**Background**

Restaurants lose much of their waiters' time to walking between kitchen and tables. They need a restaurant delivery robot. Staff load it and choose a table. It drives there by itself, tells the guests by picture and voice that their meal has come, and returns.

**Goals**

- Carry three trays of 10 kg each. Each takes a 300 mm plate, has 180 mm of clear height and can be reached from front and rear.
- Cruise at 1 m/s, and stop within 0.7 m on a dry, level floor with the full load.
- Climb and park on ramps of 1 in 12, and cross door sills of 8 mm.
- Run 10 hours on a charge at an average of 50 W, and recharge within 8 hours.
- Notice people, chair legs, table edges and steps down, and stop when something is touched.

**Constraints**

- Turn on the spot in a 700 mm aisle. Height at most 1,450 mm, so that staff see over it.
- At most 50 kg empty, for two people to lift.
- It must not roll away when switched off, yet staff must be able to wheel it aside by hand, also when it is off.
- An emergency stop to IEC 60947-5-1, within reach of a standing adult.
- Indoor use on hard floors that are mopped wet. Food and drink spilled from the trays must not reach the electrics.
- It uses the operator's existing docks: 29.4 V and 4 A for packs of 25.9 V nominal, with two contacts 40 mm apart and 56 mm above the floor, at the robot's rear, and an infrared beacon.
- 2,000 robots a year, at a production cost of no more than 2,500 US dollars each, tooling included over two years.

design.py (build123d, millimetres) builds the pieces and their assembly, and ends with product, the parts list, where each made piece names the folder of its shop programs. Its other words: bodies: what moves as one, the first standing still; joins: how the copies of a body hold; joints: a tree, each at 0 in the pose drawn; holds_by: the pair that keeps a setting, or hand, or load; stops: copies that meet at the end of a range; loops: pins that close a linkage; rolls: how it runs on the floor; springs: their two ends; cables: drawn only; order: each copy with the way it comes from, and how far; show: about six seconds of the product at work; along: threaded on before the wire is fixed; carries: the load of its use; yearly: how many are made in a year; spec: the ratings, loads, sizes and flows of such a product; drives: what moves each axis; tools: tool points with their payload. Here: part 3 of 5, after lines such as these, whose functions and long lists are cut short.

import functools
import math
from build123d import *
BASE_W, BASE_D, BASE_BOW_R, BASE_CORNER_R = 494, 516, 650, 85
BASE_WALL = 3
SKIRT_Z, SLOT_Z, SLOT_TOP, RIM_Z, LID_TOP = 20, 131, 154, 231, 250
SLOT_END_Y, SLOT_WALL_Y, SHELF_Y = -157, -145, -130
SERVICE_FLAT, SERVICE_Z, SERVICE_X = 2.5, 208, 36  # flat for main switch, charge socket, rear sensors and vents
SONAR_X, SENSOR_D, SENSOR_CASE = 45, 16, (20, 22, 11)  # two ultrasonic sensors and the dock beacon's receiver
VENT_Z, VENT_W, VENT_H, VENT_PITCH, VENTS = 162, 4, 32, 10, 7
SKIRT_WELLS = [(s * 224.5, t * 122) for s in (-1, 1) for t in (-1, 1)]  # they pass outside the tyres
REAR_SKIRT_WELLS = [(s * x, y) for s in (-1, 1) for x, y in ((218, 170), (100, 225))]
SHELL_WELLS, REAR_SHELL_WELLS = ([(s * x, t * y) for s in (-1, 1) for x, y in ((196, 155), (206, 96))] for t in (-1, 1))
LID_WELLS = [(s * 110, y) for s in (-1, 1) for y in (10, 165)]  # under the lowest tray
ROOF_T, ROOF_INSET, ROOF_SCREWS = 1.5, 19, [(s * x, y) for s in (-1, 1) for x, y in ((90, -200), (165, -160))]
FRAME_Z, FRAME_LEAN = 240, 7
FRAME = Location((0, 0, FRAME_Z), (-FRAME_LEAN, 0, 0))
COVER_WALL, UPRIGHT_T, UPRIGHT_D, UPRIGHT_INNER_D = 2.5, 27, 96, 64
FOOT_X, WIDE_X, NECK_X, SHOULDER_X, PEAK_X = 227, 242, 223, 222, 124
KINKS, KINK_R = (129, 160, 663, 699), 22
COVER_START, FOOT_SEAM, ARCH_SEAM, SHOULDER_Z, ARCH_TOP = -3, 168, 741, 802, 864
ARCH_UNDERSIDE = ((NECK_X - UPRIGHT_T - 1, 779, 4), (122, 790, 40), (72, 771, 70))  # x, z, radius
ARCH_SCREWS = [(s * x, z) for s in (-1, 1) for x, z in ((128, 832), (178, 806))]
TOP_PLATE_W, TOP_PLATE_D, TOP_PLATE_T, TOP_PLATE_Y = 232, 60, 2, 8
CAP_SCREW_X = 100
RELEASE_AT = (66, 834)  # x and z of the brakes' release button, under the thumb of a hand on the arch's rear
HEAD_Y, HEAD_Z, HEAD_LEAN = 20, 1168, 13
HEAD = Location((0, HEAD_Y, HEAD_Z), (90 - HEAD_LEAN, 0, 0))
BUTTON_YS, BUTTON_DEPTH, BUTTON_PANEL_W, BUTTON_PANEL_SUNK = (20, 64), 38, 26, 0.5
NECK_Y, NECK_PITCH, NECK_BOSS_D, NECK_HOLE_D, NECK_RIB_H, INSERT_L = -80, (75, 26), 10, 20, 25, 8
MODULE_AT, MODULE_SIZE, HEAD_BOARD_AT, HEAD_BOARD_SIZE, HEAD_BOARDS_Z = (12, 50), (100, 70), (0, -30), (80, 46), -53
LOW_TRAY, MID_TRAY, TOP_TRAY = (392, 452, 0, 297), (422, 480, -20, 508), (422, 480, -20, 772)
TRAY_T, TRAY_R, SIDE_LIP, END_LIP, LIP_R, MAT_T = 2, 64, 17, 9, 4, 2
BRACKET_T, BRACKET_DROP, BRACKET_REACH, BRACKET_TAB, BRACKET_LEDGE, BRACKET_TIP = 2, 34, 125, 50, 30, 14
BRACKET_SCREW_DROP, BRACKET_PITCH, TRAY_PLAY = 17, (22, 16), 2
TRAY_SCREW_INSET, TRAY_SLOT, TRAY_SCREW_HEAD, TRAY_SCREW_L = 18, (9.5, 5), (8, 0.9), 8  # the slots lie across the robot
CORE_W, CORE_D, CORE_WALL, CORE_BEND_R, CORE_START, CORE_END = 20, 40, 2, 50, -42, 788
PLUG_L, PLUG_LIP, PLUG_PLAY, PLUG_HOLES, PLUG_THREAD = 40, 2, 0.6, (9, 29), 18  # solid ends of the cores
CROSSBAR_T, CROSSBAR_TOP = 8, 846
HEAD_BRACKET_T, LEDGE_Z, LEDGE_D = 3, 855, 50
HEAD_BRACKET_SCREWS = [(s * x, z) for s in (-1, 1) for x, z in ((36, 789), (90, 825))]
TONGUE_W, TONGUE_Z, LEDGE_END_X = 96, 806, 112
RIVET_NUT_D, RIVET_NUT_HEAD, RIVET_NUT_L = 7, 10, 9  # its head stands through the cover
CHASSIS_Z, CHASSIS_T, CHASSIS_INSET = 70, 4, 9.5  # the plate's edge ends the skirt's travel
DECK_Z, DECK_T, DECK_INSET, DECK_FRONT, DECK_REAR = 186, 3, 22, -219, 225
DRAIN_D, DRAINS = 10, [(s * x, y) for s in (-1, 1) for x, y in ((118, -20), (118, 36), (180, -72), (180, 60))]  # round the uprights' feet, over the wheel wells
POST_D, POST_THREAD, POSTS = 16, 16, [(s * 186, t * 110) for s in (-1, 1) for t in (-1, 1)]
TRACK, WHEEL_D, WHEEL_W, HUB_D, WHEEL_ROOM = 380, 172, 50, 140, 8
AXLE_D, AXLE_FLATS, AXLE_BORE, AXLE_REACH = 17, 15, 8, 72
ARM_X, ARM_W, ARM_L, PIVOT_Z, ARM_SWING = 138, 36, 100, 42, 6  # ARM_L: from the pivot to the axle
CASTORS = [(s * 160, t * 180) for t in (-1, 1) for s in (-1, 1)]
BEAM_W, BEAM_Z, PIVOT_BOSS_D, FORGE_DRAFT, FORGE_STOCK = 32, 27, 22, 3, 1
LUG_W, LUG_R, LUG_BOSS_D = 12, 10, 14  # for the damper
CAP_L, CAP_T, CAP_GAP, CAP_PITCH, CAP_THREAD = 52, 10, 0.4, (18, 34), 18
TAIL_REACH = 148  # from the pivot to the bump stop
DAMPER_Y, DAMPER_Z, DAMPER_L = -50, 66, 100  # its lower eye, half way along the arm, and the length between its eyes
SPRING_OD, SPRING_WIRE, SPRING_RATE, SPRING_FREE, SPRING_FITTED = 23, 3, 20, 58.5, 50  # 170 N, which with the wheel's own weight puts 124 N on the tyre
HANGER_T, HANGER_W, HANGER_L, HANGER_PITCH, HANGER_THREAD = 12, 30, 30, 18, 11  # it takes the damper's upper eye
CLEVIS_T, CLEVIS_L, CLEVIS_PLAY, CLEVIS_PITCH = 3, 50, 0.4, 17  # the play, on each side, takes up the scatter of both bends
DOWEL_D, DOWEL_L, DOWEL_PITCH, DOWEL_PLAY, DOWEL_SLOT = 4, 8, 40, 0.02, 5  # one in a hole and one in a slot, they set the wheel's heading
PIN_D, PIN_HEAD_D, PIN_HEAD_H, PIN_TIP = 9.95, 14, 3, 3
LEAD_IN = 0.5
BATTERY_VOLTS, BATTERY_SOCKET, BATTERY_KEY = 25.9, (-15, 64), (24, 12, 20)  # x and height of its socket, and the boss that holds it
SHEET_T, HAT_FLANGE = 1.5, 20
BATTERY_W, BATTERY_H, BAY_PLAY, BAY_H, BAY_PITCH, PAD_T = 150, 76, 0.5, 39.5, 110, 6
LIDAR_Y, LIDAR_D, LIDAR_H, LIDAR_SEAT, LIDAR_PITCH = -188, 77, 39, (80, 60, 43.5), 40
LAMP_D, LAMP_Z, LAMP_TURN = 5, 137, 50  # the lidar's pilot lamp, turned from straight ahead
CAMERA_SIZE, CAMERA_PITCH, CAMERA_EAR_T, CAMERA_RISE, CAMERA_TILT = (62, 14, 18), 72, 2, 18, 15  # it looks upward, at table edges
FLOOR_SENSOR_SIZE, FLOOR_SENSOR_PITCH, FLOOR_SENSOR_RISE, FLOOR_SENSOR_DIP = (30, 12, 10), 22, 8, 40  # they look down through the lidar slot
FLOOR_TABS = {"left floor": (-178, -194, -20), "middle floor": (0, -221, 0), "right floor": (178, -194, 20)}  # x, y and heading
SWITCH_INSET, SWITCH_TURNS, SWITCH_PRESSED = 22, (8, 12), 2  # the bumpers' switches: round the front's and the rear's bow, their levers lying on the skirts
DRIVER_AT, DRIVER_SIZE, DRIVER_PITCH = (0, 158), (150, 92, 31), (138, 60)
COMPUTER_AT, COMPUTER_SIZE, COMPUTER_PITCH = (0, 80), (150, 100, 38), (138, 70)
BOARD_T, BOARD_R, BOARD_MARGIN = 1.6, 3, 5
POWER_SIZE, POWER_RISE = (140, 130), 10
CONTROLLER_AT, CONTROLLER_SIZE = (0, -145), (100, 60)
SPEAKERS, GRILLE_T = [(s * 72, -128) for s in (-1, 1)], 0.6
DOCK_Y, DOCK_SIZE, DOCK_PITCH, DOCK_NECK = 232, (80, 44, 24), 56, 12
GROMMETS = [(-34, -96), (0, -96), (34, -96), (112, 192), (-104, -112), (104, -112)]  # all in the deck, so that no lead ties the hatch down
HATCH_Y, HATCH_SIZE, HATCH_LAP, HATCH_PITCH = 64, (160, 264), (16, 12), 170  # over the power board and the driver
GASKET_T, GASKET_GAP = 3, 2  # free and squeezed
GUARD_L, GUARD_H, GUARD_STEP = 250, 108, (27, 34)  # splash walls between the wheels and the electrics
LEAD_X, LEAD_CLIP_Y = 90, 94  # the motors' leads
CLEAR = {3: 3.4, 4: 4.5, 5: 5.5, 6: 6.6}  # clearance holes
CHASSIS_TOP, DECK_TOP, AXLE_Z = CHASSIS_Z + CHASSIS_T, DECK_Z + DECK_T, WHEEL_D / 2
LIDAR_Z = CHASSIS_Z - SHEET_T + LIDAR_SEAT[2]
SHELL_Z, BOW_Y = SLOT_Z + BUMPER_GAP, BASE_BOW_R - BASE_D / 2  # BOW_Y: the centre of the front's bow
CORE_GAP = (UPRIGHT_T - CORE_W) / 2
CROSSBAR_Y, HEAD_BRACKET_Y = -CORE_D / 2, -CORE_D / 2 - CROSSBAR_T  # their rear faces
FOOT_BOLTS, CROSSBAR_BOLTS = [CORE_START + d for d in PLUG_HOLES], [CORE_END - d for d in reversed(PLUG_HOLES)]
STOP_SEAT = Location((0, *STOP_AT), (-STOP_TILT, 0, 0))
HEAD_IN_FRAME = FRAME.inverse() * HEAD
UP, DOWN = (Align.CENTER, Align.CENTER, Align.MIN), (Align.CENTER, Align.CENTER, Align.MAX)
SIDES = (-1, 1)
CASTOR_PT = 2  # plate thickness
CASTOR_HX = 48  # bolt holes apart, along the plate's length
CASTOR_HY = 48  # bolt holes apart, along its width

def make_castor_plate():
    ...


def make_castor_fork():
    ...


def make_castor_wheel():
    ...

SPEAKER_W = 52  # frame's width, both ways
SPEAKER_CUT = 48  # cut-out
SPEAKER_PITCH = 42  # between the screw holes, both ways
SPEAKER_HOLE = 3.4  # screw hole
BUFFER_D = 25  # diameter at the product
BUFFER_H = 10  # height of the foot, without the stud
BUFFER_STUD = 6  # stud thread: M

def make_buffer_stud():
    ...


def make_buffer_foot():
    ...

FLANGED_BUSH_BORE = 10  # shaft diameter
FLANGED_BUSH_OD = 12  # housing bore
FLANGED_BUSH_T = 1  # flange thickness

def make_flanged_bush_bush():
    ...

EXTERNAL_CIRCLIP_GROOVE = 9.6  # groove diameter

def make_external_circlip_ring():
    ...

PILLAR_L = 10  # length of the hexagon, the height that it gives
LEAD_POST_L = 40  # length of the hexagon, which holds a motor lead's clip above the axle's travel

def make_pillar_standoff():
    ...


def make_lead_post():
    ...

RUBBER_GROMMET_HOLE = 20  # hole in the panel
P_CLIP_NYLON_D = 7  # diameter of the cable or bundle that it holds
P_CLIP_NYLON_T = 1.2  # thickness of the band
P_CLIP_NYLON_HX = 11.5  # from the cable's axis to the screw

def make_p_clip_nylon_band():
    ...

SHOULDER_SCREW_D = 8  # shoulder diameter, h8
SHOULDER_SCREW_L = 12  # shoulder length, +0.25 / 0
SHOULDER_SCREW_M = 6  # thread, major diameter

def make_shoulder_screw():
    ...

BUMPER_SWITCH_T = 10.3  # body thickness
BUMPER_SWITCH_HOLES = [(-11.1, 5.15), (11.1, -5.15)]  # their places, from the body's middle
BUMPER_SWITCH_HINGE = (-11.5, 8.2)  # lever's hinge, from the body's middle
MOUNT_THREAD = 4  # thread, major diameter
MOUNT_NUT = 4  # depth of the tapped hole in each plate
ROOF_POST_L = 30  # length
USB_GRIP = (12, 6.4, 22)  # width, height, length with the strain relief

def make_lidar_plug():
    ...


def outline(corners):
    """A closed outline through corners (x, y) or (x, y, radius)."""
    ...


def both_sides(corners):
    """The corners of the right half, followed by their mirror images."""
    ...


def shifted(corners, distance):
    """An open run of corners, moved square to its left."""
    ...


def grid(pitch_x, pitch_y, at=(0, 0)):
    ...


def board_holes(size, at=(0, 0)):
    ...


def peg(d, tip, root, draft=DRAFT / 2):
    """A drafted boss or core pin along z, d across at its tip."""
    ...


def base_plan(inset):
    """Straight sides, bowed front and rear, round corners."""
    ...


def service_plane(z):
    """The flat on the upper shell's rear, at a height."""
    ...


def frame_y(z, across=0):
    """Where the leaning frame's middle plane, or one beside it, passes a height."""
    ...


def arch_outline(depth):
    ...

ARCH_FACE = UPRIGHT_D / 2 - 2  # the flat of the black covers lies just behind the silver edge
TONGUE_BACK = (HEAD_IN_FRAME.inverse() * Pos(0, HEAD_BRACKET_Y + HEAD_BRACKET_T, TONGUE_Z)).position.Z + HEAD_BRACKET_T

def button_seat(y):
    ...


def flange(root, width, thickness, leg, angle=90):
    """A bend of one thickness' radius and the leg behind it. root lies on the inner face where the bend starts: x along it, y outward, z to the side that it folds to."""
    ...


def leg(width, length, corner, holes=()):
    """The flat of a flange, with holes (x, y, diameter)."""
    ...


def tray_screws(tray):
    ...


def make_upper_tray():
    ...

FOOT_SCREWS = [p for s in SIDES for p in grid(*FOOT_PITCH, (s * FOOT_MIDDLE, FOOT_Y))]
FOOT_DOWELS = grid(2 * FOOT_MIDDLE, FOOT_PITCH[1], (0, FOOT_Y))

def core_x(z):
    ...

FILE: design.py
TONGUE_SLIT, TONGUE_ROOT = TONGUE_W / 2 + 4, TONGUE_Z - 4


def make_crossbar():
    """It lies on its rear face: x across, y up the frame, z forward."""
    with BuildPart() as bar:
        with BuildSketch():
            add(arch_outline(COVER_WALL + 1.5))
            add(outline(both_sides([(WIDE_X, CROSSBAR_BOLTS[0] - 12), (WIDE_X, CROSSBAR_TOP)])), mode=Mode.INTERSECT)
            add(outline(shifted(both_sides([(NECK_X - UPRIGHT_T, KINKS[3]), *ARCH_UNDERSIDE]), -COVER_WALL - 1.5)), mode=Mode.SUBTRACT)
            add(outline(both_sides([(TONGUE_SLIT, ARCH_TOP), (TONGUE_SLIT, TONGUE_ROOT, 4)])), mode=Mode.SUBTRACT)
            for d, places in ((CLEAR[6], [(s * core_x(z), z) for s in SIDES for z in CROSSBAR_BOLTS]), (CLEAR[4], ARCH_SCREWS), (5, HEAD_BRACKET_SCREWS)):
                with Locations(places):
                    Circle(d / 2, mode=Mode.SUBTRACT)
        extrude(amount=CROSSBAR_T)
    return bar.part


def make_head_bracket():
    """It lies like the crossbar, so that the tongue for the head and the ledges for the arch cap fold to -z."""
    t, top, half = HEAD_BRACKET_T, LEDGE_Z - 2 * HEAD_BRACKET_T, TONGUE_W / 2
    ledge_w, ledge_x = LEDGE_END_X - TONGUE_SLIT, (LEDGE_END_X + TONGUE_SLIT) / 2
    neck = NECK_Y - (HEAD_IN_FRAME.inverse() * Pos(0, HEAD_BRACKET_Y + t, TONGUE_Z)).position.Y
    with BuildPart() as bracket:
        with BuildSketch():
            add(outline(both_sides([(TONGUE_SLIT, TONGUE_ROOT - 22, 10), (LEDGE_END_X, TONGUE_Z, 10), (LEDGE_END_X, top), (TONGUE_SLIT, top),
                                    (TONGUE_SLIT, TONGUE_ROOT, 1.5), (half, TONGUE_ROOT, 1.5), (half, TONGUE_Z)])))
            with Locations(HEAD_BRACKET_SCREWS):
                Circle(CLEAR[5] / 2, mode=Mode.SUBTRACT)
        extrude(amount=t)
        holes = [(0, neck, RUBBER_GROMMET_HOLE), *((x, y, CLEAR[4]) for x, y in grid(*NECK_PITCH, (0, neck)))]
        add(flange(Location((0, TONGUE_Z, 0), (0, 180, 0)), TONGUE_W, t, leg(TONGUE_W, neck + NECK_PITCH[1] / 2 + 7, 4, holes), HEAD_LEAN - FRAME_LEAN))
        for s in SIDES:
            holes = [(s * (ledge_x - CAP_SCREW_X), TOP_PLATE_Y - HEAD_BRACKET_Y - t, 3)]
            add(flange(Location((s * ledge_x, top, 0), (0, 180, 0)), ledge_w, t, leg(ledge_w, LEDGE_D - 2 * t, 4, holes)))
    return bracket.part


# ---------------------------------------------------------------- chassis
BAY_W, BAY_L = BATTERY_W + 2 * BAY_PLAY, BATTERY_W - 10
GUARD_X = BAY_W / 2 + 2 * SHEET_T
hat_pitch = lambda width: width + 2 * SHEET_T + HAT_FLANGE + 4
BAY_TOP_SCREWS, BAY_LID_SCREWS = grid(hat_pitch(BAY_W), BAY_PITCH), grid(BAY_PITCH, hat_pitch(BAY_W))
LIDAR_SEAT_SCREWS = grid(hat_pitch(LIDAR_SEAT[0]), LIDAR_PITCH, (0, LIDAR_Y))
CASTOR_SCREWS = [p for c in CASTORS for p in grid(CASTOR_HX, CASTOR_HY, c)]
CLEVIS_SCREWS, DOWELS = (grid(2 * ARM_X, pitch, (0, -ARM_L)) for pitch in (CLEVIS_PITCH, DOWEL_PITCH))
BUFFERS = [(s * ARM_X, TAIL_REACH - ARM_L) for s in SIDES]
DAMPER_X = ARM_X - (LUG_W + SHOULDER_SCREW_L) / 2
HANGER_X, HANGER_DROP = DAMPER_X - (SHOULDER_SCREW_L + HANGER_T) / 2, DECK_Z - DAMPER_Z - DAMPER_L
HANGER_SCREWS = grid(2 * HANGER_X, HANGER_PITCH, (0, DAMPER_Y))
MOUNTS = SKIRT_WELLS + REAR_SKIRT_WELLS
BUMPER_SWITCHES = [Rot(0, 0, heading) * Location((0, BOW_Y), s * turn) * Plane((0, SWITCH_INSET - BASE_BOW_R, CHASSIS_TOP + BUMPER_SWITCH_T / 2), (s, 0, 0), (0, 0, -s)).offset(-BUMPER_SWITCH_T / 2).location
                   for heading, turn, sides in ((0, SWITCH_TURNS[0], SIDES), (180, SWITCH_TURNS[1], SIDES[::-1])) for s in sides]  # front left and right, rear left and right
SWITCH_SCREWS = [tuple((switch * Pos(p)).position)[:2] for switch in BUMPER_SWITCHES for p in BUMPER_SWITCH_HOLES]
ROOF_Z, ROOF_TABS = DECK_Z - ROOF_POST_L - ROOF_T, [Location((x, y, ROOF_T), (0, 0, 180 + heading)) for x, y, heading in FLOOR_TABS.values()]
FLOOR_SENSOR_SCREWS = [(s * FLOOR_SENSOR_PITCH / 2, 0) for s in SIDES]
SPEAKER_SCREWS = [p for c in SPEAKERS for p in grid(SPEAKER_PITCH, SPEAKER_PITCH, c)]
DOCK_SCREW_Y = DOCK_Y - 10
DOCK_SCREWS = [(s * DOCK_PITCH / 2, DOCK_SCREW_Y) for s in SIDES]
CLEVIS_W = ARM_W + 2 * (FLANGED_BUSH_T + CLEVIS_PLAY + CLEVIS_T)
PIN_GRIP = CLEVIS_W + 0.5
HATCH_SCREWS = grid(HATCH_SIZE[0] + HATCH_LAP[0], HATCH_PITCH, (0, HATCH_Y))
LEAD_SCREWS = [(s * (LEAD_X + P_CLIP_NYLON_HX), LEAD_CLIP_Y) for s in SIDES]

def make_chassis_plate():
    inner, wheel, outer, reach = LEAD_X + 10, (TRACK - WHEEL_W) / 2 - WHEEL_ROOM, (TRACK + WHEEL_W) / 2 + WHEEL_ROOM, WHEEL_D / 2 + WHEEL_ROOM
    axle, damper = CAP_L / 2 + WHEEL_ROOM, DAMPER_Y - 2 * WHEEL_ROOM
    opening = [(outer, -reach), (outer, reach), (wheel, reach), (wheel, axle), (inner, axle), (inner, damper), (wheel, damper), (wheel, -reach)]
    holes = [(3, SPEAKER_SCREWS + SWITCH_SCREWS + grid(*DRIVER_PITCH, DRIVER_AT)), (4, BAY_TOP_SCREWS + BAY_LID_SCREWS + LIDAR_SEAT_SCREWS + DOCK_SCREWS + LEAD_SCREWS),
             (BUFFER_STUD, BUFFERS), (DOWEL_D, DOWELS), (CLINCH_SHANK[6], CASTOR_SCREWS + CLEVIS_SCREWS), (CLEAR[5], MOUNTS),
             (CLEAR[6], POSTS), (SPEAKER_CUT, SPEAKERS), (DOCK_NECK + 1, [(0, DOCK_SCREW_Y)])]
    with BuildPart() as plate:
        with BuildSketch():
            add(base_plan(CHASSIS_INSET))
            RectangleRounded(BAY_W + 3, BAY_W + 3, 4, mode=Mode.SUBTRACT)
            with Locations((BATTERY_SOCKET[0], -BATTERY_W / 2)):  # the battery's boss passes here only, so that it goes in one way round
                RectangleRounded(BATTERY_KEY[0] + 6, 2 * BATTERY_KEY[1] + 6, 4, mode=Mode.SUBTRACT)
            with Locations((0, LIDAR_Y + SOCKET_H)):  # the lidar goes in from below
                RectangleRounded(LIDAR_SEAT[0] + 7, LIDAR_D + 3 * SOCKET_H, 4, mode=Mode.SUBTRACT)
            with Locations((0, LIDAR_Y + LIDAR_D / 2 + SOCKET_H)):  # and its plug with it
                RectangleRounded(2 * USB_GRIP[0], 3 * USB_GRIP[2], 6, mode=Mode.SUBTRACT)
            for s in SIDES:
                add(outline([(s * x, y, 6) for x, y in opening]), mode=Mode.SUBTRACT)
            for d, places in holes:
                with Locations(places):
                    Circle(d / 2, mode=Mode.SUBTRACT)
        extrude(amount=CHASSIS_T)
    return plate.part


def make_deck():
    holes = {CLEAR[6]: POSTS, CLINCH_SHANK[6]: FOOT_SCREWS, RUBBER_GROMMET_HOLE: GROMMETS, DRAIN_D: DRAINS, DOWEL_D: FOOT_DOWELS, CLEAR[5]: HANGER_SCREWS, CLEAR[3]: ROOF_SCREWS,
             3: SHELL_WELLS + REAR_SHELL_WELLS + LID_WELLS + HATCH_SCREWS + board_holes(CONTROLLER_SIZE, CONTROLLER_AT)}
    tab_w = CAMERA_PITCH + 12
    with BuildPart() as deck:
        with BuildSketch():
            add(base_plan(DECK_INSET))
            with Locations((0, DECK_FRONT)):
                Rectangle(BASE_W, DECK_REAR - DECK_FRONT, align=(Align.CENTER, Align.MIN), mode=Mode.INTERSECT)
            for d, places in holes.items():
                with Locations(places):
                    Circle(d / 2, mode=Mode.SUBTRACT)
            with Locations((0, HATCH_Y)):
                RectangleRounded(*HATCH_SIZE, 6, mode=Mode.SUBTRACT)
        extrude(amount=DECK_T)
        tab = leg(tab_w, CAMERA_RISE + 8, 4, [(s * CAMERA_PITCH / 2, CAMERA_RISE, 3) for s in SIDES])
        add(flange(Location((0, DECK_FRONT, DECK_T), (0, 0, 180)), tab_w, DECK_T, tab, 90 + CAMERA_TILT))
    return deck.part


def hatch_plan():
    with BuildSketch() as plan:
        with Locations((0, HATCH_Y)):
            RectangleRounded(*(size + 2 * lap for size, lap in zip(HATCH_SIZE, HATCH_LAP)), 12)
        with Locations(HATCH_SCREWS):
            Circle(CLEAR[3] / 2, mode=Mode.SUBTRACT)
    return plan.sketch


def make_hatch():
    with BuildPart() as hatch:
        with BuildSketch():
            add(hatch_plan())
            with Locations(grid(*COMPUTER_PITCH, COMPUTER_AT)):
                Circle(1.5, mode=Mode.SUBTRACT)  # M3
        extrude(amount=DECK_T)
    return hatch.part


def make_hatch_gasket():
    with BuildPart() as gasket:
        with BuildSketch():
            add(hatch_plan())
            with Locations((0, HATCH_Y)):
                RectangleRounded(*HATCH_SIZE, 6, mode=Mode.SUBTRACT)
        extrude(amount=GASKET_T)
    return gasket.part


def make_splash_guard():
    """It lies on the face that is turned to the electrics: x along the robot, y down to its foot, which shares the battery bay's screws."""
    t, foot, (step_x, step_y) = SHEET_T, BAY_L / 2, GUARD_STEP
    with BuildPart() as guard:
        with BuildSketch():
            add(outline(both_sides([(foot, -2 * t), (foot, -4 * t, 1), (GUARD_L / 2 - step_x, -4 * t, 4), (GUARD_L / 2 - step_x, -step_y, 4),
                                    (GUARD_L / 2, -step_y, 4), (GUARD_L / 2, -GUARD_H, 4)])))
        extrude(amount=t)
        holes = [(s * BAY_PITCH / 2, hat_pitch(BAY_W) / 2 - GUARD_X - 2 * t, 5) for s in SIDES]
        add(flange(Pos(0, -2 * t, t), BAY_L, t, leg(BAY_L, HAT_FLANGE - 3 * t, 3, holes)))
    return guard.part


def make_slot_roof():
    """Its rear edge folds down as the slot's back wall, and three tabs fold up for the floor sensors."""
    t, (width, height, _) = ROOF_T, FLOOR_SENSOR_SIZE
    tab_w, wall_w = width + 2, BASE_W - 2 * ROOF_INSET
    with BuildPart() as roof:
        with BuildSketch():
            add(base_plan(ROOF_INSET))
            with Locations((0, SLOT_WALL_Y)):
                Rectangle(BASE_W, BASE_D, align=(Align.CENTER, Align.MIN), mode=Mode.SUBTRACT)
            with Locations([root * Pos(0, 0, -t) for root in ROOF_TABS]):
                Rectangle(tab_w + 4 * t, tab_w, align=(Align.CENTER, Align.MIN), mode=Mode.SUBTRACT)
                with GridLocations(tab_w + 2 * t, 0, 2, 1):  # bend reliefs
                    SlotCenterToCenter(2 * t, 2 * t, rotation=90, mode=Mode.SUBTRACT)
            with Locations(ROOF_SCREWS):
                Circle(CLEAR[3] / 2, mode=Mode.SUBTRACT)
        extrude(amount=t)
        tab = leg(tab_w, FLOOR_SENSOR_RISE + height / 2, 2, [(s * FLOOR_SENSOR_PITCH / 2, FLOOR_SENSOR_RISE, CLEAR[3]) for s in SIDES])
        add([flange(root, tab_w, t, tab, 90 - FLOOR_SENSOR_DIP) for root in ROOF_TABS])
        add(flange(Location((0, SLOT_WALL_Y, 0), (0, 180, 0)), wall_w, t, leg(wall_w, ROOF_Z - 2 * t - SLOT_Z, 2)))
    return roof.part


def make_post():
    length = DECK_Z - CHASSIS_TOP
    with BuildPart() as post:
        Cylinder(POST_D / 2, length, align=UP)
        chamfer(post.edges().filter_by(GeomType.CIRCLE), 0.5)
        with Locations(Pos(0, 0, length), Rot(180, 0, 0)):
            Hole(3, POST_THREAD)  # M6
            Hole(2.5, POST_THREAD + 3)
    return post.part


def hat(width, length, height, pitch, holes, hole_d):
    """A hat section, width inside, that stands on its two flanges."""
    t, half = SHEET_T, width / 2
    outer = [(half + t + HAT_FLANGE, t), (half + t, t, t), (half + t, height, 2 * t)]
    inner = [(half + t + HAT_FLANGE, 0), (half, 0, 2 * t), (half, height - t, t)]
    with BuildPart() as sheet:
        with BuildSketch(Plane.XZ):
            add(outline(both_sides(outer) + both_sides(inner)[::-1]))
        extrude(amount=length / 2, both=True)
        with Locations(grid(hat_pitch(width), pitch)):
            Hole(2.5)
        with Locations(holes):
            Hole(hole_d / 2)
    return sheet.part


def make_battery_bay():
    """Two of them, crossed, box the battery in: one above the chassis plate and one below."""
    return hat(BAY_W, BAY_L, BAY_H, BAY_PITCH, board_holes(POWER_SIZE), STANDOFF_D)


def make_lidar_bracket():
    return hat(*LIDAR_SEAT, LIDAR_PITCH, grid(LIDAR_PITCH, LIDAR_PITCH), CLEAR[3])


# ---------------------------------------------------------------- suspension
# The body stands on its four castors. A coil-over damper presses each trailing arm's wheel on the floor, through 10 mm of travel each way.
ARM_TOP, AXLE_SLOT = AXLE_Z + AXLE_FLATS / 2 - CAP_GAP, AXLE_D + 0.2


def beam_top(y):
    """The arm's upper edge falls away from the pivot, so that it meets the buffer flat at the top of its swing."""
    swing = math.radians(ARM_SWING)
    return PIVOT_Z + (CHASSIS_Z - BUFFER_H - PIVOT_Z) / math.cos(swing) - abs(y + ARM_L) * math.tan(swing)


def forged_half(corners, width):
    with BuildPart() as half:
        with BuildSketch(Plane.YZ):
            add(outline(corners))
        extrude(amount=width / 2)
        draft(half.faces().filter_by(Plane.YZ, reverse=True), Plane.YZ, FORGE_DRAFT)
    return half.part


def arm_forging():
    """y from the axle, z from the floor: a beam under the chassis plate, a lug for the damper, a pedestal for the axle and a tail for the buffer."""
    block, top, tail, nose = CAP_L / 2, ARM_TOP + 2 * FORGE_STOCK, TAIL_REACH - ARM_L + BUFFER_D / 2 + 2, BEAM_Z - PIVOT_Z - ARM_L - 1
    with BuildPart() as arm:
        add(forged_half([(nose, BEAM_Z, 12), (0, BEAM_Z, 20), (tail, BEAM_Z + 4, 4), (tail, beam_top(tail), 3), (block, beam_top(block), 6),
                         (block, top, 3), (-block, top, 3), (-block, beam_top(-block), 8), (-ARM_L, beam_top(-ARM_L), 20), (nose, beam_top(nose), 12)], BEAM_W))
        add(forged_half([(DAMPER_Y - 2 * LUG_R, PIVOT_Z), (0, PIVOT_Z), (0, DAMPER_Z + LUG_R), (DAMPER_Y - 0.8 * LUG_R, DAMPER_Z + LUG_R, LUG_R)], LUG_W - 2 * FORGE_STOCK))
        fillet(arm.edges(Select.NEW).filter_by_position(Axis.X, 1, LUG_W), 2)
        with Locations(Plane.YZ), Locations((DAMPER_Y, DAMPER_Z)):
            add(peg(LUG_BOSS_D, LUG_W / 2 + FORGE_STOCK, 0, FORGE_DRAFT))
        with Locations(Plane.YZ), Locations((-ARM_L, PIVOT_Z)):
            add(peg(PIVOT_BOSS_D, ARM_W / 2 + FORGE_STOCK, 0, FORGE_DRAFT))
        fillet([e for e in arm.edges().filter_by_position(Axis.X, BEAM_W / 2 - 0.1, BEAM_W / 2 + 0.1) if e.is_closed], 2)
        with BuildSketch(Plane.YZ.offset(BEAM_W / 4)):
            with Locations((-ARM_L / 4, PIVOT_Z - 2)):
                SlotOverall(76, 12)
        extrude(amount=BEAM_W / 2, taper=-FORGE_DRAFT - 2, mode=Mode.SUBTRACT)
        fillet(arm.edges().filter_by_position(Axis.X, BEAM_W / 4 - 0.1, BEAM_W / 4 + 0.1).filter_by(Plane.YZ), 3)
        mirror(about=Plane.YZ)
    return arm.part


def make_swing_arm():
    wall = AXLE_SLOT / 2
    with BuildPart() as arm:
        add(arm_forging())
        with Locations((0, 0, ARM_TOP)):
            Box(ARM_W, 2 * CAP_L, CAP_T, align=UP, mode=Mode.SUBTRACT)
        with BuildSketch(Plane.YZ):  # the axle's slot, with a lead-in
            add(outline(both_sides([(wall, AXLE_Z - AXLE_FLATS / 2), (wall, ARM_TOP - LEAD_IN), (wall + LEAD_IN, ARM_TOP)])))
        extrude(amount=ARM_W, both=True, mode=Mode.SUBTRACT)
        with Locations((0, 0, ARM_TOP)), Locations(grid(*CAP_PITCH)):
            Hole(3, CAP_THREAD)  # M6
            Hole(2.5, CAP_THREAD + 3)
        with Locations([Location((s * LUG_W / 2, DAMPER_Y, DAMPER_Z), (0, s * 90, 0)) for s in SIDES]):  # faced on both sides, so that it suits either
            Cylinder(LUG_BOSS_D / 2 + 1, FORGE_STOCK, align=UP, mode=Mode.SUBTRACT)
            Hole(SHOULDER_SCREW_M / 2, LUG_W)  # M6
        with Locations([Location((s * ARM_W / 2, -ARM_L, PIVOT_Z), (0, s * 90, 0)) for s in SIDES]):
            Cylinder(PIVOT_BOSS_D, FORGE_STOCK, align=UP, mode=Mode.SUBTRACT)
            CounterSinkHole(FLANGED_BUSH_OD / 2, FLANGED_BUSH_OD / 2 + LEAD_IN, ARM_W, 90)  # H7, with a lead-in for the bushes
    return arm.part


DAMPER_D, DAMPER_BORE, DAMPER_ROD_D, DAMPER_ENDS, DAMPER_WALL, DAMPER_EYE_D, DAMPER_PLAY, SPRING_Z = 15, 12, 5, (13, 62), 3, 16, 0.1, 35


def damper_length(swing):
    """Between its eyes, when the arm is turned up by so many degrees."""
    eye = Location((0, -ARM_L, PIVOT_Z), (swing, 0, 0)) * Pos(0, DAMPER_Y + ARM_L, DAMPER_Z - PIVOT_Z)
    return (eye.position - (0, DAMPER_Y, DAMPER_Z + DAMPER_L)).length


def damper_end(seat):
    """A bushed eye, and the seat for the spring at that distance from it."""
    with BuildPart() as end:
        Cylinder(DAMPER_EYE_D / 2, SHOULDER_SCREW_L - 2 * DAMPER_PLAY, rotation=(0, 90, 0))
        Cylinder(DAMPER_EYE_D / 4, seat, align=UP)
        Cylinder((SHOULDER_SCREW_D + DAMPER_PLAY) / 2, SHOULDER_SCREW_L, rotation=(0, 90, 0), mode=Mode.SUBTRACT)
        with Locations((0, 0, seat)):
            Cylinder(SPRING_OD / 2 + 1, DAMPER_WALL, align=DOWN)
            Cylinder(SPRING_OD / 2 - SPRING_WIRE - 2 * DAMPER_PLAY, SPRING_WIRE, align=UP)
    return end.part


def make_damper_body():
    low, high = DAMPER_ENDS
    with BuildPart() as body:
        add(damper_end(SPRING_Z))
        with Locations((0, 0, (low + high) / 2)):
            Cylinder(DAMPER_D / 2, high - low)
            Cylinder(DAMPER_BORE / 2, high - low - 2 * DAMPER_WALL, mode=Mode.SUBTRACT)
            Cylinder((DAMPER_ROD_D + DAMPER_PLAY) / 2, high - low, align=UP, mode=Mode.SUBTRACT)
    return body.part


def make_damper_rod():
    """It hangs from the upper eye. Its piston meets the body's end when the wheel has dropped all the way."""
    piston = damper_length(-ARM_SWING) - DAMPER_ENDS[1] + DAMPER_WALL
    with BuildPart() as rod:
        add(damper_end(DAMPER_L - SPRING_Z - SPRING_FITTED))
        with Locations((0, 0, piston)):
            Cylinder(DAMPER_ROD_D / 2, piston - DAMPER_EYE_D / 2, align=DOWN)
            Cylinder((DAMPER_BORE - DAMPER_PLAY) / 2, DAMPER_ROD_D, align=UP)
    return rod.part


def make_damper_spring():
    with BuildPart() as spring:
        Cylinder(SPRING_OD / 2, SPRING_FITTED, align=UP)
        Hole(SPRING_OD / 2 - SPRING_WIRE)
    return spring.part


def make_damper_hanger():
    with BuildPart() as hanger:
        Box(HANGER_T, HANGER_W, HANGER_L, align=DOWN)
        with GridLocations(0, HANGER_PITCH, 1, 2):
            Hole(2.5, HANGER_THREAD)  # M5
            Hole(2.1, HANGER_THREAD + 3)
        with Locations(Plane.YZ), Locations((0, -HANGER_DROP)):
            Hole(SHOULDER_SCREW_M / 2)  # M6
    return hanger.part


def make_axle_cap():
    with BuildPart() as cap:
        with BuildSketch():
            RectangleRounded(ARM_W, CAP_L + 2, 4)
            with Locations(grid(*CAP_PITCH)):
                Circle(CLEAR[6] / 2, mode=Mode.SUBTRACT)
        extrude(amount=CAP_T)
    return cap.part


def clevis_blank():
    t, flat = CLEVIS_T, CLEVIS_W - 4 * CLEVIS_T
    with BuildPart() as blank:
        with BuildSketch():
            Rectangle(flat, CLEVIS_L)
            with GridLocations(0, CLEVIS_PITCH, 1, 2):
                Circle(CLEAR[6] / 2, mode=Mode.SUBTRACT)
        extrude(amount=t)
        cheek = flange(Pos(0, flat / 2, t), CLEVIS_L, t, leg(CLEVIS_L, CHASSIS_Z - PIVOT_Z - 2 * t + 12, 12))
        with PolarLocations(0, 2, 90):
            add(cheek)
    return blank.part


def make_clevis():
    with BuildPart() as clevis:
        add(clevis_blank())
        with BuildSketch():
            with Locations((0, -DOWEL_PITCH / 2)):
                Circle((DOWEL_D + DOWEL_PLAY) / 2)
            with Locations((0, DOWEL_PITCH / 2)):  # the slot takes up the scatter of the dowels' pitch
                SlotOverall(DOWEL_SLOT, DOWEL_D + DOWEL_PLAY, rotation=90)
        extrude(amount=CLEVIS_T, mode=Mode.SUBTRACT)
        with Locations([Location((s * CLEVIS_W / 2, 0, CHASSIS_Z - PIVOT_Z), (0, s * 90, 0)) for s in SIDES]):
            CounterSinkHole(FLANGED_BUSH_BORE / 2, FLANGED_BUSH_BORE / 2 + LEAD_IN, CLEVIS_T, 90)  # H7, with a lead-in for the pin
    return clevis.part


PIN_L = PIN_GRIP + 1.1 + PIN_TIP


def make_pivot_pin():
    with BuildPart() as pin:
        Cylinder(PIN_HEAD_D / 2, PIN_HEAD_H, align=DOWN)
        Cylinder(PIN_D / 2, PIN_L, align=UP)
        chamfer(pin.edges().group_by(Axis.Z)[-1], 0.8)
        with BuildSketch(Plane.XY.offset(PIN_GRIP)):  # groove to DIN 471
            Circle(PIN_D)
            Circle(EXTERNAL_CIRCLIP_GROOVE / 2, mode=Mode.SUBTRACT)
        extrude(amount=PIN_L - PIN_TIP - PIN_GRIP, mode=Mode.SUBTRACT)
    return pin.part


# ---------------------------------------------------------------- hub motor, axis z, outboard up
HUB_W, STATOR_D, STATOR_W, HUB_BEARING, HUB_BEARING_Z = 46, 122, 22, (35, 10), 15
BRAKE_D, BRAKE_COIL_D, BRAKE_BORE, BRAKE_COIL_W, BRAKE_PLATE_T, LINING_BORE, LINING_T = 110, 75, 46, 10, 3.5, 80, 3.3


def make_motor_stator():
    with BuildPart() as stator:
        with BuildSketch():  # 27 wound teeth on a ring
            Circle(STATOR_D / 2)
            with PolarLocations(STATOR_D / 2, 27):
                Rectangle(32, 2.5, mode=Mode.SUBTRACT)
            Circle(38, mode=Mode.SUBTRACT)
        extrude(amount=STATOR_W / 2, both=True)
        Cylinder(39, 4)
        Cylinder(AXLE_D / 2 + 2.5, 2 * HUB_BEARING_Z - HUB_BEARING[1] - 0.2)
        with Locations((0, 0, -AXLE_REACH)):
            Cylinder(AXLE_D / 2, AXLE_REACH + HUB_BEARING_Z + 4, align=UP)
            Cylinder(AXLE_BORE / 2, AXLE_REACH - 4, align=UP, mode=Mode.SUBTRACT)
            with GridLocations(0, AXLE_FLATS + 4, 1, 2):
                Box(AXLE_D, 4, ARM_W + 4, align=UP, mode=Mode.SUBTRACT)
    return stator.part


def make_motor_rotor():
    with BuildPart() as rotor:
        Cylinder(HUB_D / 2, HUB_W)
        Cylinder(HUB_D / 2 - 5, HUB_W - 8, mode=Mode.SUBTRACT)
        with Locations((0, 0, HUB_BEARING_Z), (0, 0, -HUB_BEARING_Z)):
            Cylinder(HUB_BEARING[0] / 2 + 4, HUB_BEARING[1])
            Cylinder(HUB_BEARING[0] / 2, HUB_BEARING[1], mode=Mode.SUBTRACT)
        Cylinder(AXLE_D / 2 + 0.5, HUB_W, align=DOWN, mode=Mode.SUBTRACT)
        with BuildSketch():  # 30 magnets
            with PolarLocations(STATOR_D / 2 + 2.8, 30):
                Rectangle(4, 11)
        extrude(amount=STATOR_W / 2, both=True)
    return rotor.part


def ring(outer, bore, width, edge=0):
    with BuildPart() as body:
        Cylinder(outer / 2, width)
        if edge:
            fillet(body.edges().filter_by(GeomType.CIRCLE), edge)
        Hole(bore / 2)
    return body.part


def make_tyre():
    return ring(WHEEL_D, HUB_D, WHEEL_W, 9)


def make_hub_bearing():
    return ring(HUB_BEARING[0], AXLE_D + 0.06, HUB_BEARING[1], 0.3)  # size 6003, sealed


def make_hub_brake():
    """Coil and armature plate, on the stator's inboard face. Its springs press the plate on the lining; it is drawn released."""
    with BuildPart() as brake:
        Cylinder(BRAKE_COIL_D / 2, BRAKE_COIL_W, align=DOWN)
        with Locations((0, 0, -BRAKE_COIL_W)):
            Cylinder(BRAKE_D / 2, BRAKE_PLATE_T, align=DOWN)
        Hole(BRAKE_BORE / 2)
    return brake.part


def make_brake_lining():
    return ring(BRAKE_D, LINING_BORE, LINING_T)


def make_hub_encoder():
    return ring(64, AXLE_D + 5, BOARD_T)


# ---------------------------------------------------------------- electrics
def bare_board(size):
    with BuildPart() as board:
        with BuildSketch():
            RectangleRounded(*size, BOARD_R)
            with Locations(board_holes(size)):
                Circle(1.6, mode=Mode.SUBTRACT)
        extrude(amount=BOARD_T)
    return board.part


def make_power_board():
    return bare_board(POWER_SIZE)


def make_controller_board():
    return bare_board(CONTROLLER_SIZE)


def make_head_board():
    return bare_board(HEAD_BOARD_SIZE)


SOCKET_H = 6
MODULE_SOCKETS = {"supply": (2, -28), "data": (24, -28), "display": (-22, -28), "camera": (28, 28)}


def make_android_module():
    with BuildPart() as module:
        add(bare_board(MODULE_SIZE))
        with Locations((0, 0, BOARD_T)):
            Box(40, 36, 3, align=UP)
            with GridLocations(6.4, 0, 7, 1):  # heat sink
                Box(1.6, 36, 12, align=UP)
            with Locations(list(MODULE_SOCKETS.values())):
                Box(15, 7, SOCKET_H, align=UP)
    return module.part


BATTERY_PLUG = (BATTERY_SOCKET[0], -(BATTERY_W + BATTERY_KEY[1]) / 2)


def make_battery():
    with BuildPart() as battery:
        Box(BATTERY_W, BATTERY_W, BATTERY_H, align=UP)
        fillet(battery.edges(), 4)
        with Locations((*BATTERY_PLUG, BATTERY_SOCKET[1])):  # a boss with a sunk XT60 socket
            Box(*BATTERY_KEY, align=DOWN)
            Box(16, 8.5, SOCKET_H, align=DOWN, mode=Mode.SUBTRACT)
    return battery.part


def make_battery_pad():
    with BuildPart() as pad:
        with BuildSketch():
            RectangleRounded(100, 70, 5)
        extrude(amount=PAD_T)
    return pad.part


def flanged_case(size, pitch):
    """A finned metal case on a plate with four screw holes."""
    with BuildPart() as case:
        with BuildSketch():
            RectangleRounded(*size[:2], 3)
            with Locations(grid(*pitch)):
                Circle(CLEAR[3] / 2, mode=Mode.SUBTRACT)
        extrude(amount=2)
        Box(size[0] - 2 * CASE_EAR, size[1], size[2], align=UP)
        with Locations((0, 14, size[2])), GridLocations(10, 0, 11, 1):
            Box(6, size[1] - 20, 10, mode=Mode.SUBTRACT)
    return case.part


CASE_EAR, SOCKET_Z = 12, 18
DRIVER_SOCKETS = {"drive": (-50, -36), "enable": (-26, -36), "can": (0, -36)}
COMPUTER_SOCKETS = {"controller": -50, "camera": -30, "left speaker": -10, "right speaker": 10, "lidar": 30, "supply": 50}
DATA_SOCKET_Y = -16


def make_motor_driver():
    with BuildPart() as driver:
        add(flanged_case(DRIVER_SIZE, DRIVER_PITCH))
        with Locations([(x, y, DRIVER_SIZE[2]) for x, y in DRIVER_SOCKETS.values()]):
            Box(18, 10, SOCKET_H, align=UP)
        with Locations((0, 0, SOCKET_Z)):  # a motor's socket at each end
            Box(DRIVER_SIZE[0] - 2 * (CASE_EAR - SOCKET_H), 30, 12)
    return driver.part


def make_computer():
    with BuildPart() as computer:
        add(flanged_case(COMPUTER_SIZE, COMPUTER_PITCH))
        with Locations([(x, -COMPUTER_SIZE[1] / 2, SOCKET_Z) for x in COMPUTER_SOCKETS.values()]):
            Box(14, 2 * SOCKET_H, 9)
        with Locations((COMPUTER_SIZE[0] / 2 - CASE_EAR, DATA_SOCKET_Y, SOCKET_Z)):
            Box(2 * SOCKET_H, 14, 9)
    return computer.part


LAMP_SEAT = Rot(0, 0, LAMP_TURN) * Location((0, 5.5 - LIDAR_D / 2, LAMP_Z - LIDAR_Z), (90, 0, 0))
LIDAR_SOCKET = Location((0, LIDAR_D / 2 + SOCKET_H, SOCKET_H), (90, 0, 0))


def make_lidar():
    with BuildPart() as lidar:
        with BuildSketch(Plane.XZ):  # base, and the window behind which its head spins
            add(outline([(0, 0), (LIDAR_D / 2, 0), (LIDAR_D / 2, 20, 1), (LIDAR_D / 2 - 3, 20), (LIDAR_D / 2 - 5, LIDAR_H, 3), (0, LIDAR_H)]))
        revolve(axis=Axis.Z)
        with Locations((0, LIDAR_D / 2, SOCKET_H)):
            Box(14, 2 * SOCKET_H, 8)
        with Locations(LIDAR_SOCKET):  # USB-C
            add(make_lidar_plug(), mode=Mode.SUBTRACT)
        with Locations(grid(LIDAR_PITCH, LIDAR_PITCH)):
            Hole(1.5, 6)
        with Locations(LAMP_SEAT):
            Cylinder(LAMP_D / 2, LAMP_D, align=UP, mode=Mode.SUBTRACT)
    return lidar.part


def make_lidar_lamp():
    with BuildPart() as lamp:
        Cylinder(LAMP_D / 2, 3, align=UP)
        fillet(lamp.edges().group_by(Axis.Z)[-1], 1)
    return lamp.part


def make_depth_camera():
    width, depth, height = CAMERA_SIZE
    with BuildPart() as camera:
        with BuildSketch():
            RectangleRounded(width, height, 6)
        extrude(amount=depth)
        with BuildSketch():
            SlotCenterToCenter(CAMERA_PITCH, 9)
        extrude(amount=CAMERA_EAR_T)
        with Locations((0, 0, depth)), GridLocations(20, 0, 3, 1):  # two lenses and the projector
            Hole(4, 1)
        with GridLocations(CAMERA_PITCH, 0, 2, 1):
            Hole(CLEAR[3] / 2)
    return camera.part


def make_floor_sensor():
    width, height, depth = FLOOR_SENSOR_SIZE
    with BuildPart() as sensor:
        with BuildSketch():
            RectangleRounded(width, height, 2)
        extrude(amount=depth)
        with Locations((0, 0, depth)), GridLocations(5, 0, 2, 1):  # emitter and receiver
            Hole(1.8, 0.5)
        with Locations(Rot(180, 0, 0)), GridLocations(FLOOR_SENSOR_PITCH, 0, 2, 1):
            Hole(1.5, 6)  # M3
    return sensor.part


def make_sonar():
    with BuildPart() as sonar:
        Box(*SENSOR_CASE, align=DOWN)
        Cylinder(SENSOR_D / 2, BASE_WALL, align=UP)
        chamfer(sonar.edges().group_by(Axis.Z)[-1], LEAD_IN)
    return sonar.part


def make_beacon_receiver():
    with BuildPart() as receiver:
        Box(*SENSOR_CASE, align=DOWN)
        Cylinder(SENSOR_D / 2, 2 * BASE_WALL, align=UP)
        fillet(receiver.edges().group_by(Axis.Z)[-1], BASE_WALL)
    return receiver.part


def make_speaker_grille():
    with BuildPart() as grille:
        with BuildSketch():
            RectangleRounded(SPEAKER_W + 2, SPEAKER_W + 2, 6)
        extrude(amount=GRILLE_T)
        Cylinder(SPEAKER_W / 2 + GRILLE_T, 4 + GRILLE_T, align=UP)
        Cylinder(SPEAKER_W / 2, 4, align=UP, mode=Mode.SUBTRACT)
        with GridLocations(SPEAKER_PITCH, SPEAKER_PITCH, 2, 2):
            Hole(SPEAKER_HOLE / 2)
        with BuildSketch():
            with GridLocations(4, 0, 9, 1):
                SlotOverall(34, 1.6, rotation=90)
        extrude(amount=4 + GRILLE_T, mode=Mode.SUBTRACT)
    return grille.part


NECK_PLUG_D, NECK_PLUG_L, NECK_COUPLER_W = 10, 34, 16


def make_neck_plug():
    """A keyed plug in its cable socket. The head's half passes the neck's grommet."""
    with BuildPart() as plug:
        Cylinder(NECK_PLUG_D / 2, NECK_PLUG_L, align=UP)
        chamfer(plug.edges().filter_by(GeomType.CIRCLE), 2)
    return plug.part


def make_neck_coupler():
    """An RJ45 plug in its cable jack, which mates with nothing of the power lead."""
    with BuildPart() as coupler:
        Box(NECK_COUPLER_W, NECK_COUPLER_W, NECK_PLUG_L, align=UP)
        chamfer(coupler.edges(), 1)
    return coupler.part


def make_face_camera():
    with BuildPart() as camera:
        Box(14, 10, SOCKET_H, align=DOWN)
        Cylinder(2.5, COVER_WALL, align=UP)
    return camera.part


DOCK_CONTACTS = [Location((s * DOCK_SIZE[0] / 4, DOCK_SIZE[1] / 2 - 3, -14), (-90, 0, 0)) for s in SIDES]


def make_dock_block():
    with BuildPart() as block:
        Box(*DOCK_SIZE, align=DOWN)
        with Locations((0, DOCK_SIZE[1] / 2, 0)):  # stepped, to pass under the skirt's notch
            Box(DOCK_SIZE[0], 12, 8, mode=Mode.SUBTRACT)
        with Locations(DOCK_CONTACTS):
            add(make_dock_contact(), mode=Mode.SUBTRACT)
        with Locations((0, DOCK_SCREW_Y - DOCK_Y)):
            Cylinder(DOCK_NECK / 2, CHASSIS_T + SOCKET_H, align=UP)
            with GridLocations(DOCK_PITCH, 0, 2, 1):
                Hole(CLEAR[4] / 2)
    return block.part


def make_dock_contact():
    with BuildPart() as contact:
        Box(28, 14, 6, align=UP)
        chamfer(contact.edges().group_by(Axis.Z)[-1], 1)
        Box(32, 14, 1, align=UP)  # moulded into the block
    return contact.part


# ---------------------------------------------------------------- fasteners
CLINCH_SHANK, INSERT_D, STANDOFF_D, MOUNT_WASHER = {4: 5.4, 6: 8.7}, {3: 4, 4: 5}, 4.2, (9, 0.8)
CLINCH_NUTS = {4: (7.9, 2), 6: (11, 4)}  # body, height
CAP_HEADS = {4: (7, 3), 5: (8.5, 4), 6: (10, 5)}  # head, key
BUTTON_HEADS = {3: (5.7, 2), 4: (7.6, 2.5), 5: (9.5, 3), 6: (10.5, 4)}
PAN_HEADS = {2.9: (5.5, 2.4), 3: (5.6, 2.4), 3.5: (6.6, 2.9), 4: (8, 3.1)}  # head, height


def make_cap_screw(d, length):
    head, key = CAP_HEADS[d]
    with BuildPart() as screw:
        Cylinder(head / 2, d, align=UP)
        Cylinder(d / 2, length, align=DOWN)
        with BuildSketch(Plane.XY.offset(d)):
            RegularPolygon(key / 2, 6, major_radius=False)
        extrude(amount=-0.55 * d, mode=Mode.SUBTRACT)
    return screw.part


def make_button_screw(d, length):
    head, key = BUTTON_HEADS[d]
    with BuildPart() as screw:
        Cylinder(head / 2, 0.55 * d, align=UP)
        fillet(screw.edges().group_by(Axis.Z)[-1], 0.46 * d)
        Cylinder(d / 2, length, align=DOWN)
        with BuildSketch(Plane.XY.offset(0.55 * d)):
            RegularPolygon(key / 2, 6, major_radius=False)
        extrude(amount=-0.35 * d, mode=Mode.SUBTRACT)
    return screw.part


def make_pan_screw(d, length):
    head, height = PAN_HEADS[d]
    with BuildPart() as screw:
        Cylinder(head / 2, height, align=UP)
        fillet(screw.edges().group_by(Axis.Z)[-1], height / 2)
        Cylinder(d / 2, length, align=DOWN)
        with BuildSketch(Plane.XY.offset(height)):
            Rectangle(d, 0.8)
            Rectangle(0.8, d)
        extrude(amount=-1.4, mode=Mode.SUBTRACT)
    return screw.part


def make_mount_screw():
    washer, thick = MOUNT_WASHER
    with BuildPart() as screw:
        Cylinder(washer / 2, thick, align=UP)
        with Locations((0, 0, thick)):
            add(make_pan_screw(MOUNT_THREAD, CHASSIS_T + MOUNT_NUT))
    return screw.part


def make_cover_screw():
    with BuildPart() as screw:
        Cone(1.5, 3.2, 1.7, align=DOWN)
        Cylinder(1.5, 14, align=DOWN)
        with BuildSketch():
            Rectangle(3, 0.8)
            Rectangle(0.8, 3)
        extrude(amount=-1.2, mode=Mode.SUBTRACT)
    return screw.part


def make_tray_screw():
    head, height = TRAY_SCREW_HEAD
    with BuildPart() as screw:
        Cylinder(head / 2, height, align=UP)
        chamfer(screw.edges().group_by(Axis.Z)[-1], height / 2)
        Cylinder(2, TRAY_SCREW_L, align=DOWN)
        with BuildSketch(Plane.XY.offset(height)):
            RegularPolygon(1, 6, major_radius=False)
        extrude(amount=-2, mode=Mode.SUBTRACT)
    return screw.part


def make_rivet_nut():
    with BuildPart() as nut:
        Cylinder(RIVET_NUT_HEAD / 2, CORE_GAP, align=UP)
        Cylinder(RIVET_NUT_D / 2, RIVET_NUT_L, align=DOWN)
        Hole(2.5)
    return nut.part


def make_clinch_nut(d):
    body, height = CLINCH_NUTS[d]
    with BuildPart() as nut:
        Cylinder(body / 2, height, align=UP)
        Cylinder(CLINCH_SHANK[d] / 2, 0.9, align=DOWN)
        Hole(d / 2)
    return nut.part


def make_standoff():
    with BuildPart() as standoff:
        Cylinder(STANDOFF_D / 2, POWER_RISE, align=UP)
        Hole(1.5)
    return standoff.part


def make_dowel():
    with BuildPart() as dowel:
        Cylinder(DOWEL_D / 2, DOWEL_L, align=UP)
        chamfer(dowel.edges().filter_by(GeomType.CIRCLE), 0.4)
    return dowel.part


def make_insert(d, length):
    with BuildPart() as insert:
        Cylinder(INSERT_D[d] / 2, length, align=DOWN)
        Hole(d / 2)
    return insert.part


# ---------------------------------------------------------------- places. Left is -x, as seen from the front.
FLIP = Rot(180, 0, 0)
TRAYS = (LOW_TRAY, MID_TRAY, TOP_TRAY)


def on_top(points, z):
    return [Pos(x, y, z) for x, y in points]


def from_below(points, z):
    return [Pos(x, y, z) * FLIP for x, y in points]


def outboard(side, x, y, z):
    """z points outward on that side, y up."""
    return Plane((side * x, y, z), (0, side, 0), (side, 0, 0)).location


def across_frame(x, y, z, way):
    """On the frame, z pointing forward (-1) or rearward (1)."""
    return FRAME * Location((x, y, z), (-90 * way, 0, 0))

def bracket_place(tray, side):
    return Plane((side * (tray[0] / 2 + TRAY_PLAY + BRACKET_T), frame_y(tray[3] - BRACKET_SCREW_DROP), tray[3]), (0, -side, 0), (-side, 0, 0)).location


def each(piece, places):
    return [place * piece for place in places]


WHEELS = [outboard(s, TRACK / 2, 0, AXLE_Z) for s in SIDES]
CASTOR_PLACES = [Location((x, y, CHASSIS_Z), (0, 0, -90)) for x, y in CASTORS]
UPRIGHTS = [FRAME * Rot(0, 0, 180), FRAME]
STOP_BUTTON = FRAME * STOP_SEAT * Rot(0, 0, 90)
RELEASE_BUTTON = across_frame(RELEASE_AT[0], ARCH_FACE, RELEASE_AT[1], 1)
DAMPERS = [(s * DAMPER_X, DAMPER_Y) for s in SIDES]
DAMPER_SCREWS = [Location((s * DAMPER_X, DAMPER_Y, z), (0, 90 * s * outward, 0)) * Pos(0, 0, -SHOULDER_SCREW_L / 2) for z, outward in ((DAMPER_Z, -1), (DAMPER_Z + DAMPER_L, 1)) for s in SIDES]
LEVER_PRESSED = Location(BUMPER_SWITCH_HINGE, -SWITCH_PRESSED) * Pos(BUMPER_SWITCH_HINGE).inverse()
FLOOR_SENSORS = [Pos(0, 0, ROOF_Z + ROOF_T) * root * Rot(90 - FLOOR_SENSOR_DIP, 0, 0) * Pos(0, FLOOR_SENSOR_RISE, -2 * ROOF_T) * FLIP for root in ROOF_TABS]
MAIN_SWITCH, CHARGE_SOCKET = (Pos(s * SERVICE_X, 0) * service_plane(SERVICE_Z).location * Pos(0, 0.1) for s in SIDES)
*SONARS, BEACON = (Pos(x, 0) * service_plane(z).location * Pos(0, 0.1, -BASE_WALL) for x, z in ((-SONAR_X, VENT_Z), (SONAR_X, VENT_Z), (0, SERVICE_Z)))
NECK_LEAD_Z = TONGUE_BACK - 17
NECK_PLUGS = [HEAD * Location((s * 24, NECK_Y, NECK_LEAD_Z), (0, s * 90, 0)) for s in SIDES]
SIDE_BUTTONS = [HEAD * button_seat(y).location for y in BUTTON_YS]
PLUGS = [FRAME * Location((s * core_x(z), CORE_WALL - CORE_D / 2, z), (0, math.degrees(math.atan2(s * (core_x(z + inward) - core_x(z)), inward)), 0))
         for s in SIDES for z, inward in ((CORE_START, PLUG_L), (CORE_END, -PLUG_L))]
HATCH_TOP = DECK_TOP + GASKET_GAP + DECK_T
LEAD_CLIP_X, LEAD_CLIP_Z = LEAD_SCREWS[1][0] + P_CLIP_NYLON_HX, CHASSIS_TOP + LEAD_POST_L  # the clip's loop lies outboard of its post
LEAD_Z = LEAD_CLIP_Z + P_CLIP_NYLON_T + P_CLIP_NYLON_D / 2
DEPTH_CAMERA = Location((0, DECK_FRONT, DECK_TOP + DECK_T), (90 - CAMERA_TILT, 0, 0)) * Pos(0, CAMERA_RISE, 2 * DECK_T)
BATTERY_Z, BAY_CEILING = CHASSIS_Z - BAY_H + SHEET_T, CHASSIS_TOP + BAY_H - SHEET_T
POWER_Z, CONTROLLER_Z = BAY_CEILING + POWER_RISE, DECK_TOP + PILLAR_L
TRAY_SCREWS = [Pos(x, y + tray[2], tray[3] + TRAY_T) for tray in TRAYS for x, y in tray_screws(tray)]

if __name__ == "__main__":
    upper_tray = make_upper_tray()
    assembly = Compound(children=[
        Pos(0, 0, CHASSIS_Z) * make_chassis_plate(),  # Chassis plate-1
        *each(make_castor_plate(), CASTOR_PLACES),  # Castor plate
        *each(make_castor_fork(), CASTOR_PLACES),  # Castor fork
        *each(make_castor_wheel(), CASTOR_PLACES),  # Castor wheel
        *each(make_button_screw(6, 14), from_below(CASTOR_SCREWS, CHASSIS_Z - CASTOR_PT)),  # Castor screw
        *each(make_clinch_nut(6), on_top(CASTOR_SCREWS + CLEVIS_SCREWS, CHASSIS_TOP)),  # Chassis nut
        *each(make_post(), on_top(POSTS, CHASSIS_TOP)),  # Post
        *each(make_cap_screw(6, 16), from_below(POSTS, CHASSIS_Z) + on_top(POSTS, DECK_TOP)),  # Post screw
        *each(make_dowel(), from_below(DOWELS, CHASSIS_TOP)),  # Clevis dowel
        *each(make_clevis(), from_below([(s * ARM_X, -ARM_L) for s in SIDES], CHASSIS_Z)),  # Clevis
        *each(make_button_screw(6, 14), from_below(CLEVIS_SCREWS, CHASSIS_Z - CLEVIS_T)),  # Clevis screw
        *each(make_buffer_stud(), on_top(BUFFERS, CHASSIS_Z)),  # Buffer stud
        *each(make_buffer_foot(), on_top(BUFFERS, CHASSIS_Z)),  # Buffer
        *each(make_swing_arm(), [Pos(s * ARM_X, 0) for s in SIDES]),  # Swing arm
        *each(make_flanged_bush_bush(), [Pos(s * ARM_X, 0) * outboard(t, ARM_W / 2, -ARM_L, PIVOT_Z) for s in SIDES for t in SIDES]),  # Pivot bush
        *each(make_pivot_pin(), [outboard(s, ARM_X - CLEVIS_W / 2, -ARM_L, PIVOT_Z) for s in SIDES]),  # Pivot pin
        *each(make_external_circlip_ring(), [outboard(s, ARM_X - CLEVIS_W / 2 + PIN_GRIP + 0.05, -ARM_L, PIVOT_Z) for s in SIDES]),  # Circlip
        *each(make_damper_body(), on_top(DAMPERS, DAMPER_Z)),  # Damper body
        *each(make_damper_rod(), from_below(DAMPERS, DAMPER_Z + DAMPER_L)),  # Damper rod
        *each(make_damper_spring(), on_top(DAMPERS, DAMPER_Z + SPRING_Z)),  # Damper spring
        *each(make_shoulder_screw(), DAMPER_SCREWS),  # Damper screw
        *each(make_damper_hanger(), [Pos(s * HANGER_X, DAMPER_Y, DECK_Z) for s in SIDES]),  # Damper hanger
        *each(make_button_screw(5, 12), on_top(HANGER_SCREWS, DECK_TOP)),  # Hanger screw
        *each(make_motor_stator(), WHEELS),  # Motor stator
        *each(make_motor_rotor(), WHEELS),  # Motor rotor
        *each(make_tyre(), WHEELS),  # Tyre
        *each(make_hub_bearing(), [wheel * Pos(0, 0, s * HUB_BEARING_Z) for wheel in WHEELS for s in SIDES]),  # Hub bearing
        *each(make_hub_encoder(), [wheel * Pos(0, 0, 2 + BOARD_T / 2) for wheel in WHEELS]),  # Hub encoder
        *each(make_hub_brake(), [wheel * Pos(0, 0, -2) for wheel in WHEELS]),  # Hub brake
        *each(make_brake_lining(), [wheel * Pos(0, 0, 4 + (LINING_T - HUB_W) / 2) for wheel in WHEELS]),  # Brake lining
        *each(make_axle_cap(), [Pos(s * ARM_X, 0, AXLE_Z + AXLE_FLATS / 2) for s in SIDES]),  # Axle cap
        *each(make_cap_screw(6, 25), on_top([p for s in SIDES for p in grid(*CAP_PITCH, (s * ARM_X, 0))], AXLE_Z + AXLE_FLATS / 2 + CAP_T)),  # Axle screw
        *each(make_battery_bay(), [Pos(0, 0, CHASSIS_TOP), Pos(0, 0, CHASSIS_Z) * Rot(180, 0, 90)]),  # Battery bay
        *each(make_splash_guard(), [outboard(s, GUARD_X, 0, CHASSIS_TOP + SHEET_T) * Rot(0, 0, 180) for s in SIDES]),  # Splash guard
        *each(make_button_screw(4, 8), on_top(BAY_TOP_SCREWS, CHASSIS_TOP + 2 * SHEET_T) + from_below(BAY_LID_SCREWS, CHASSIS_Z - SHEET_T)),  # Bay screw
        Pos(0, 0, BATTERY_Z) * make_battery(),  # Battery-1
        Pos(0, 0, BAY_CEILING - PAD_T) * make_battery_pad(),  # Battery pad-1
        *each(make_standoff(), on_top(board_holes(POWER_SIZE), BAY_CEILING)),  # Standoff
        Pos(0, 0, POWER_Z) * make_power_board(),  # Power board-1
        *each(make_pillar_standoff(), on_top(board_holes(CONTROLLER_SIZE, CONTROLLER_AT), DECK_TOP)),  # Pillar
        Pos(*CONTROLLER_AT, CONTROLLER_Z) * make_controller_board(),  # Controller board-1
        *each(make_pan_screw(3, 6), on_top(board_holes(POWER_SIZE), POWER_Z + BOARD_T) + on_top(board_holes(CONTROLLER_SIZE, CONTROLLER_AT), CONTROLLER_Z + BOARD_T)),  # Board screw
        Pos(*DRIVER_AT, CHASSIS_TOP) * make_motor_driver(),  # Motor driver-1
        Pos(*COMPUTER_AT, HATCH_TOP) * make_computer(),  # Computer-1
        *each(make_pan_screw(3, 6), on_top(grid(*DRIVER_PITCH, DRIVER_AT), CHASSIS_TOP + 2) + on_top(grid(*COMPUTER_PITCH, COMPUTER_AT), HATCH_TOP + 2)),  # Case screw
        *each(make_lead_post(), on_top(LEAD_SCREWS, CHASSIS_TOP)),  # Lead post
        *each(make_p_clip_nylon_band(), [Location((s * LEAD_CLIP_X, LEAD_CLIP_Y, LEAD_CLIP_Z), (0, 0, 90 + s * 90)) for s in SIDES]),  # Lead clip
        *each(make_button_screw(4, 8), on_top(LEAD_SCREWS, LEAD_CLIP_Z + 2 * P_CLIP_NYLON_T + 0.2)),  # Lead clip screw
        Pos(0, LIDAR_Y, CHASSIS_Z - SHEET_T) * make_lidar_bracket(),  # Lidar bracket-1
        *each(make_button_screw(4, 8), from_below(LIDAR_SEAT_SCREWS, CHASSIS_Z - SHEET_T)),  # Lidar bracket screw
        Pos(0, LIDAR_Y, LIDAR_Z) * make_lidar(),  # Lidar-1
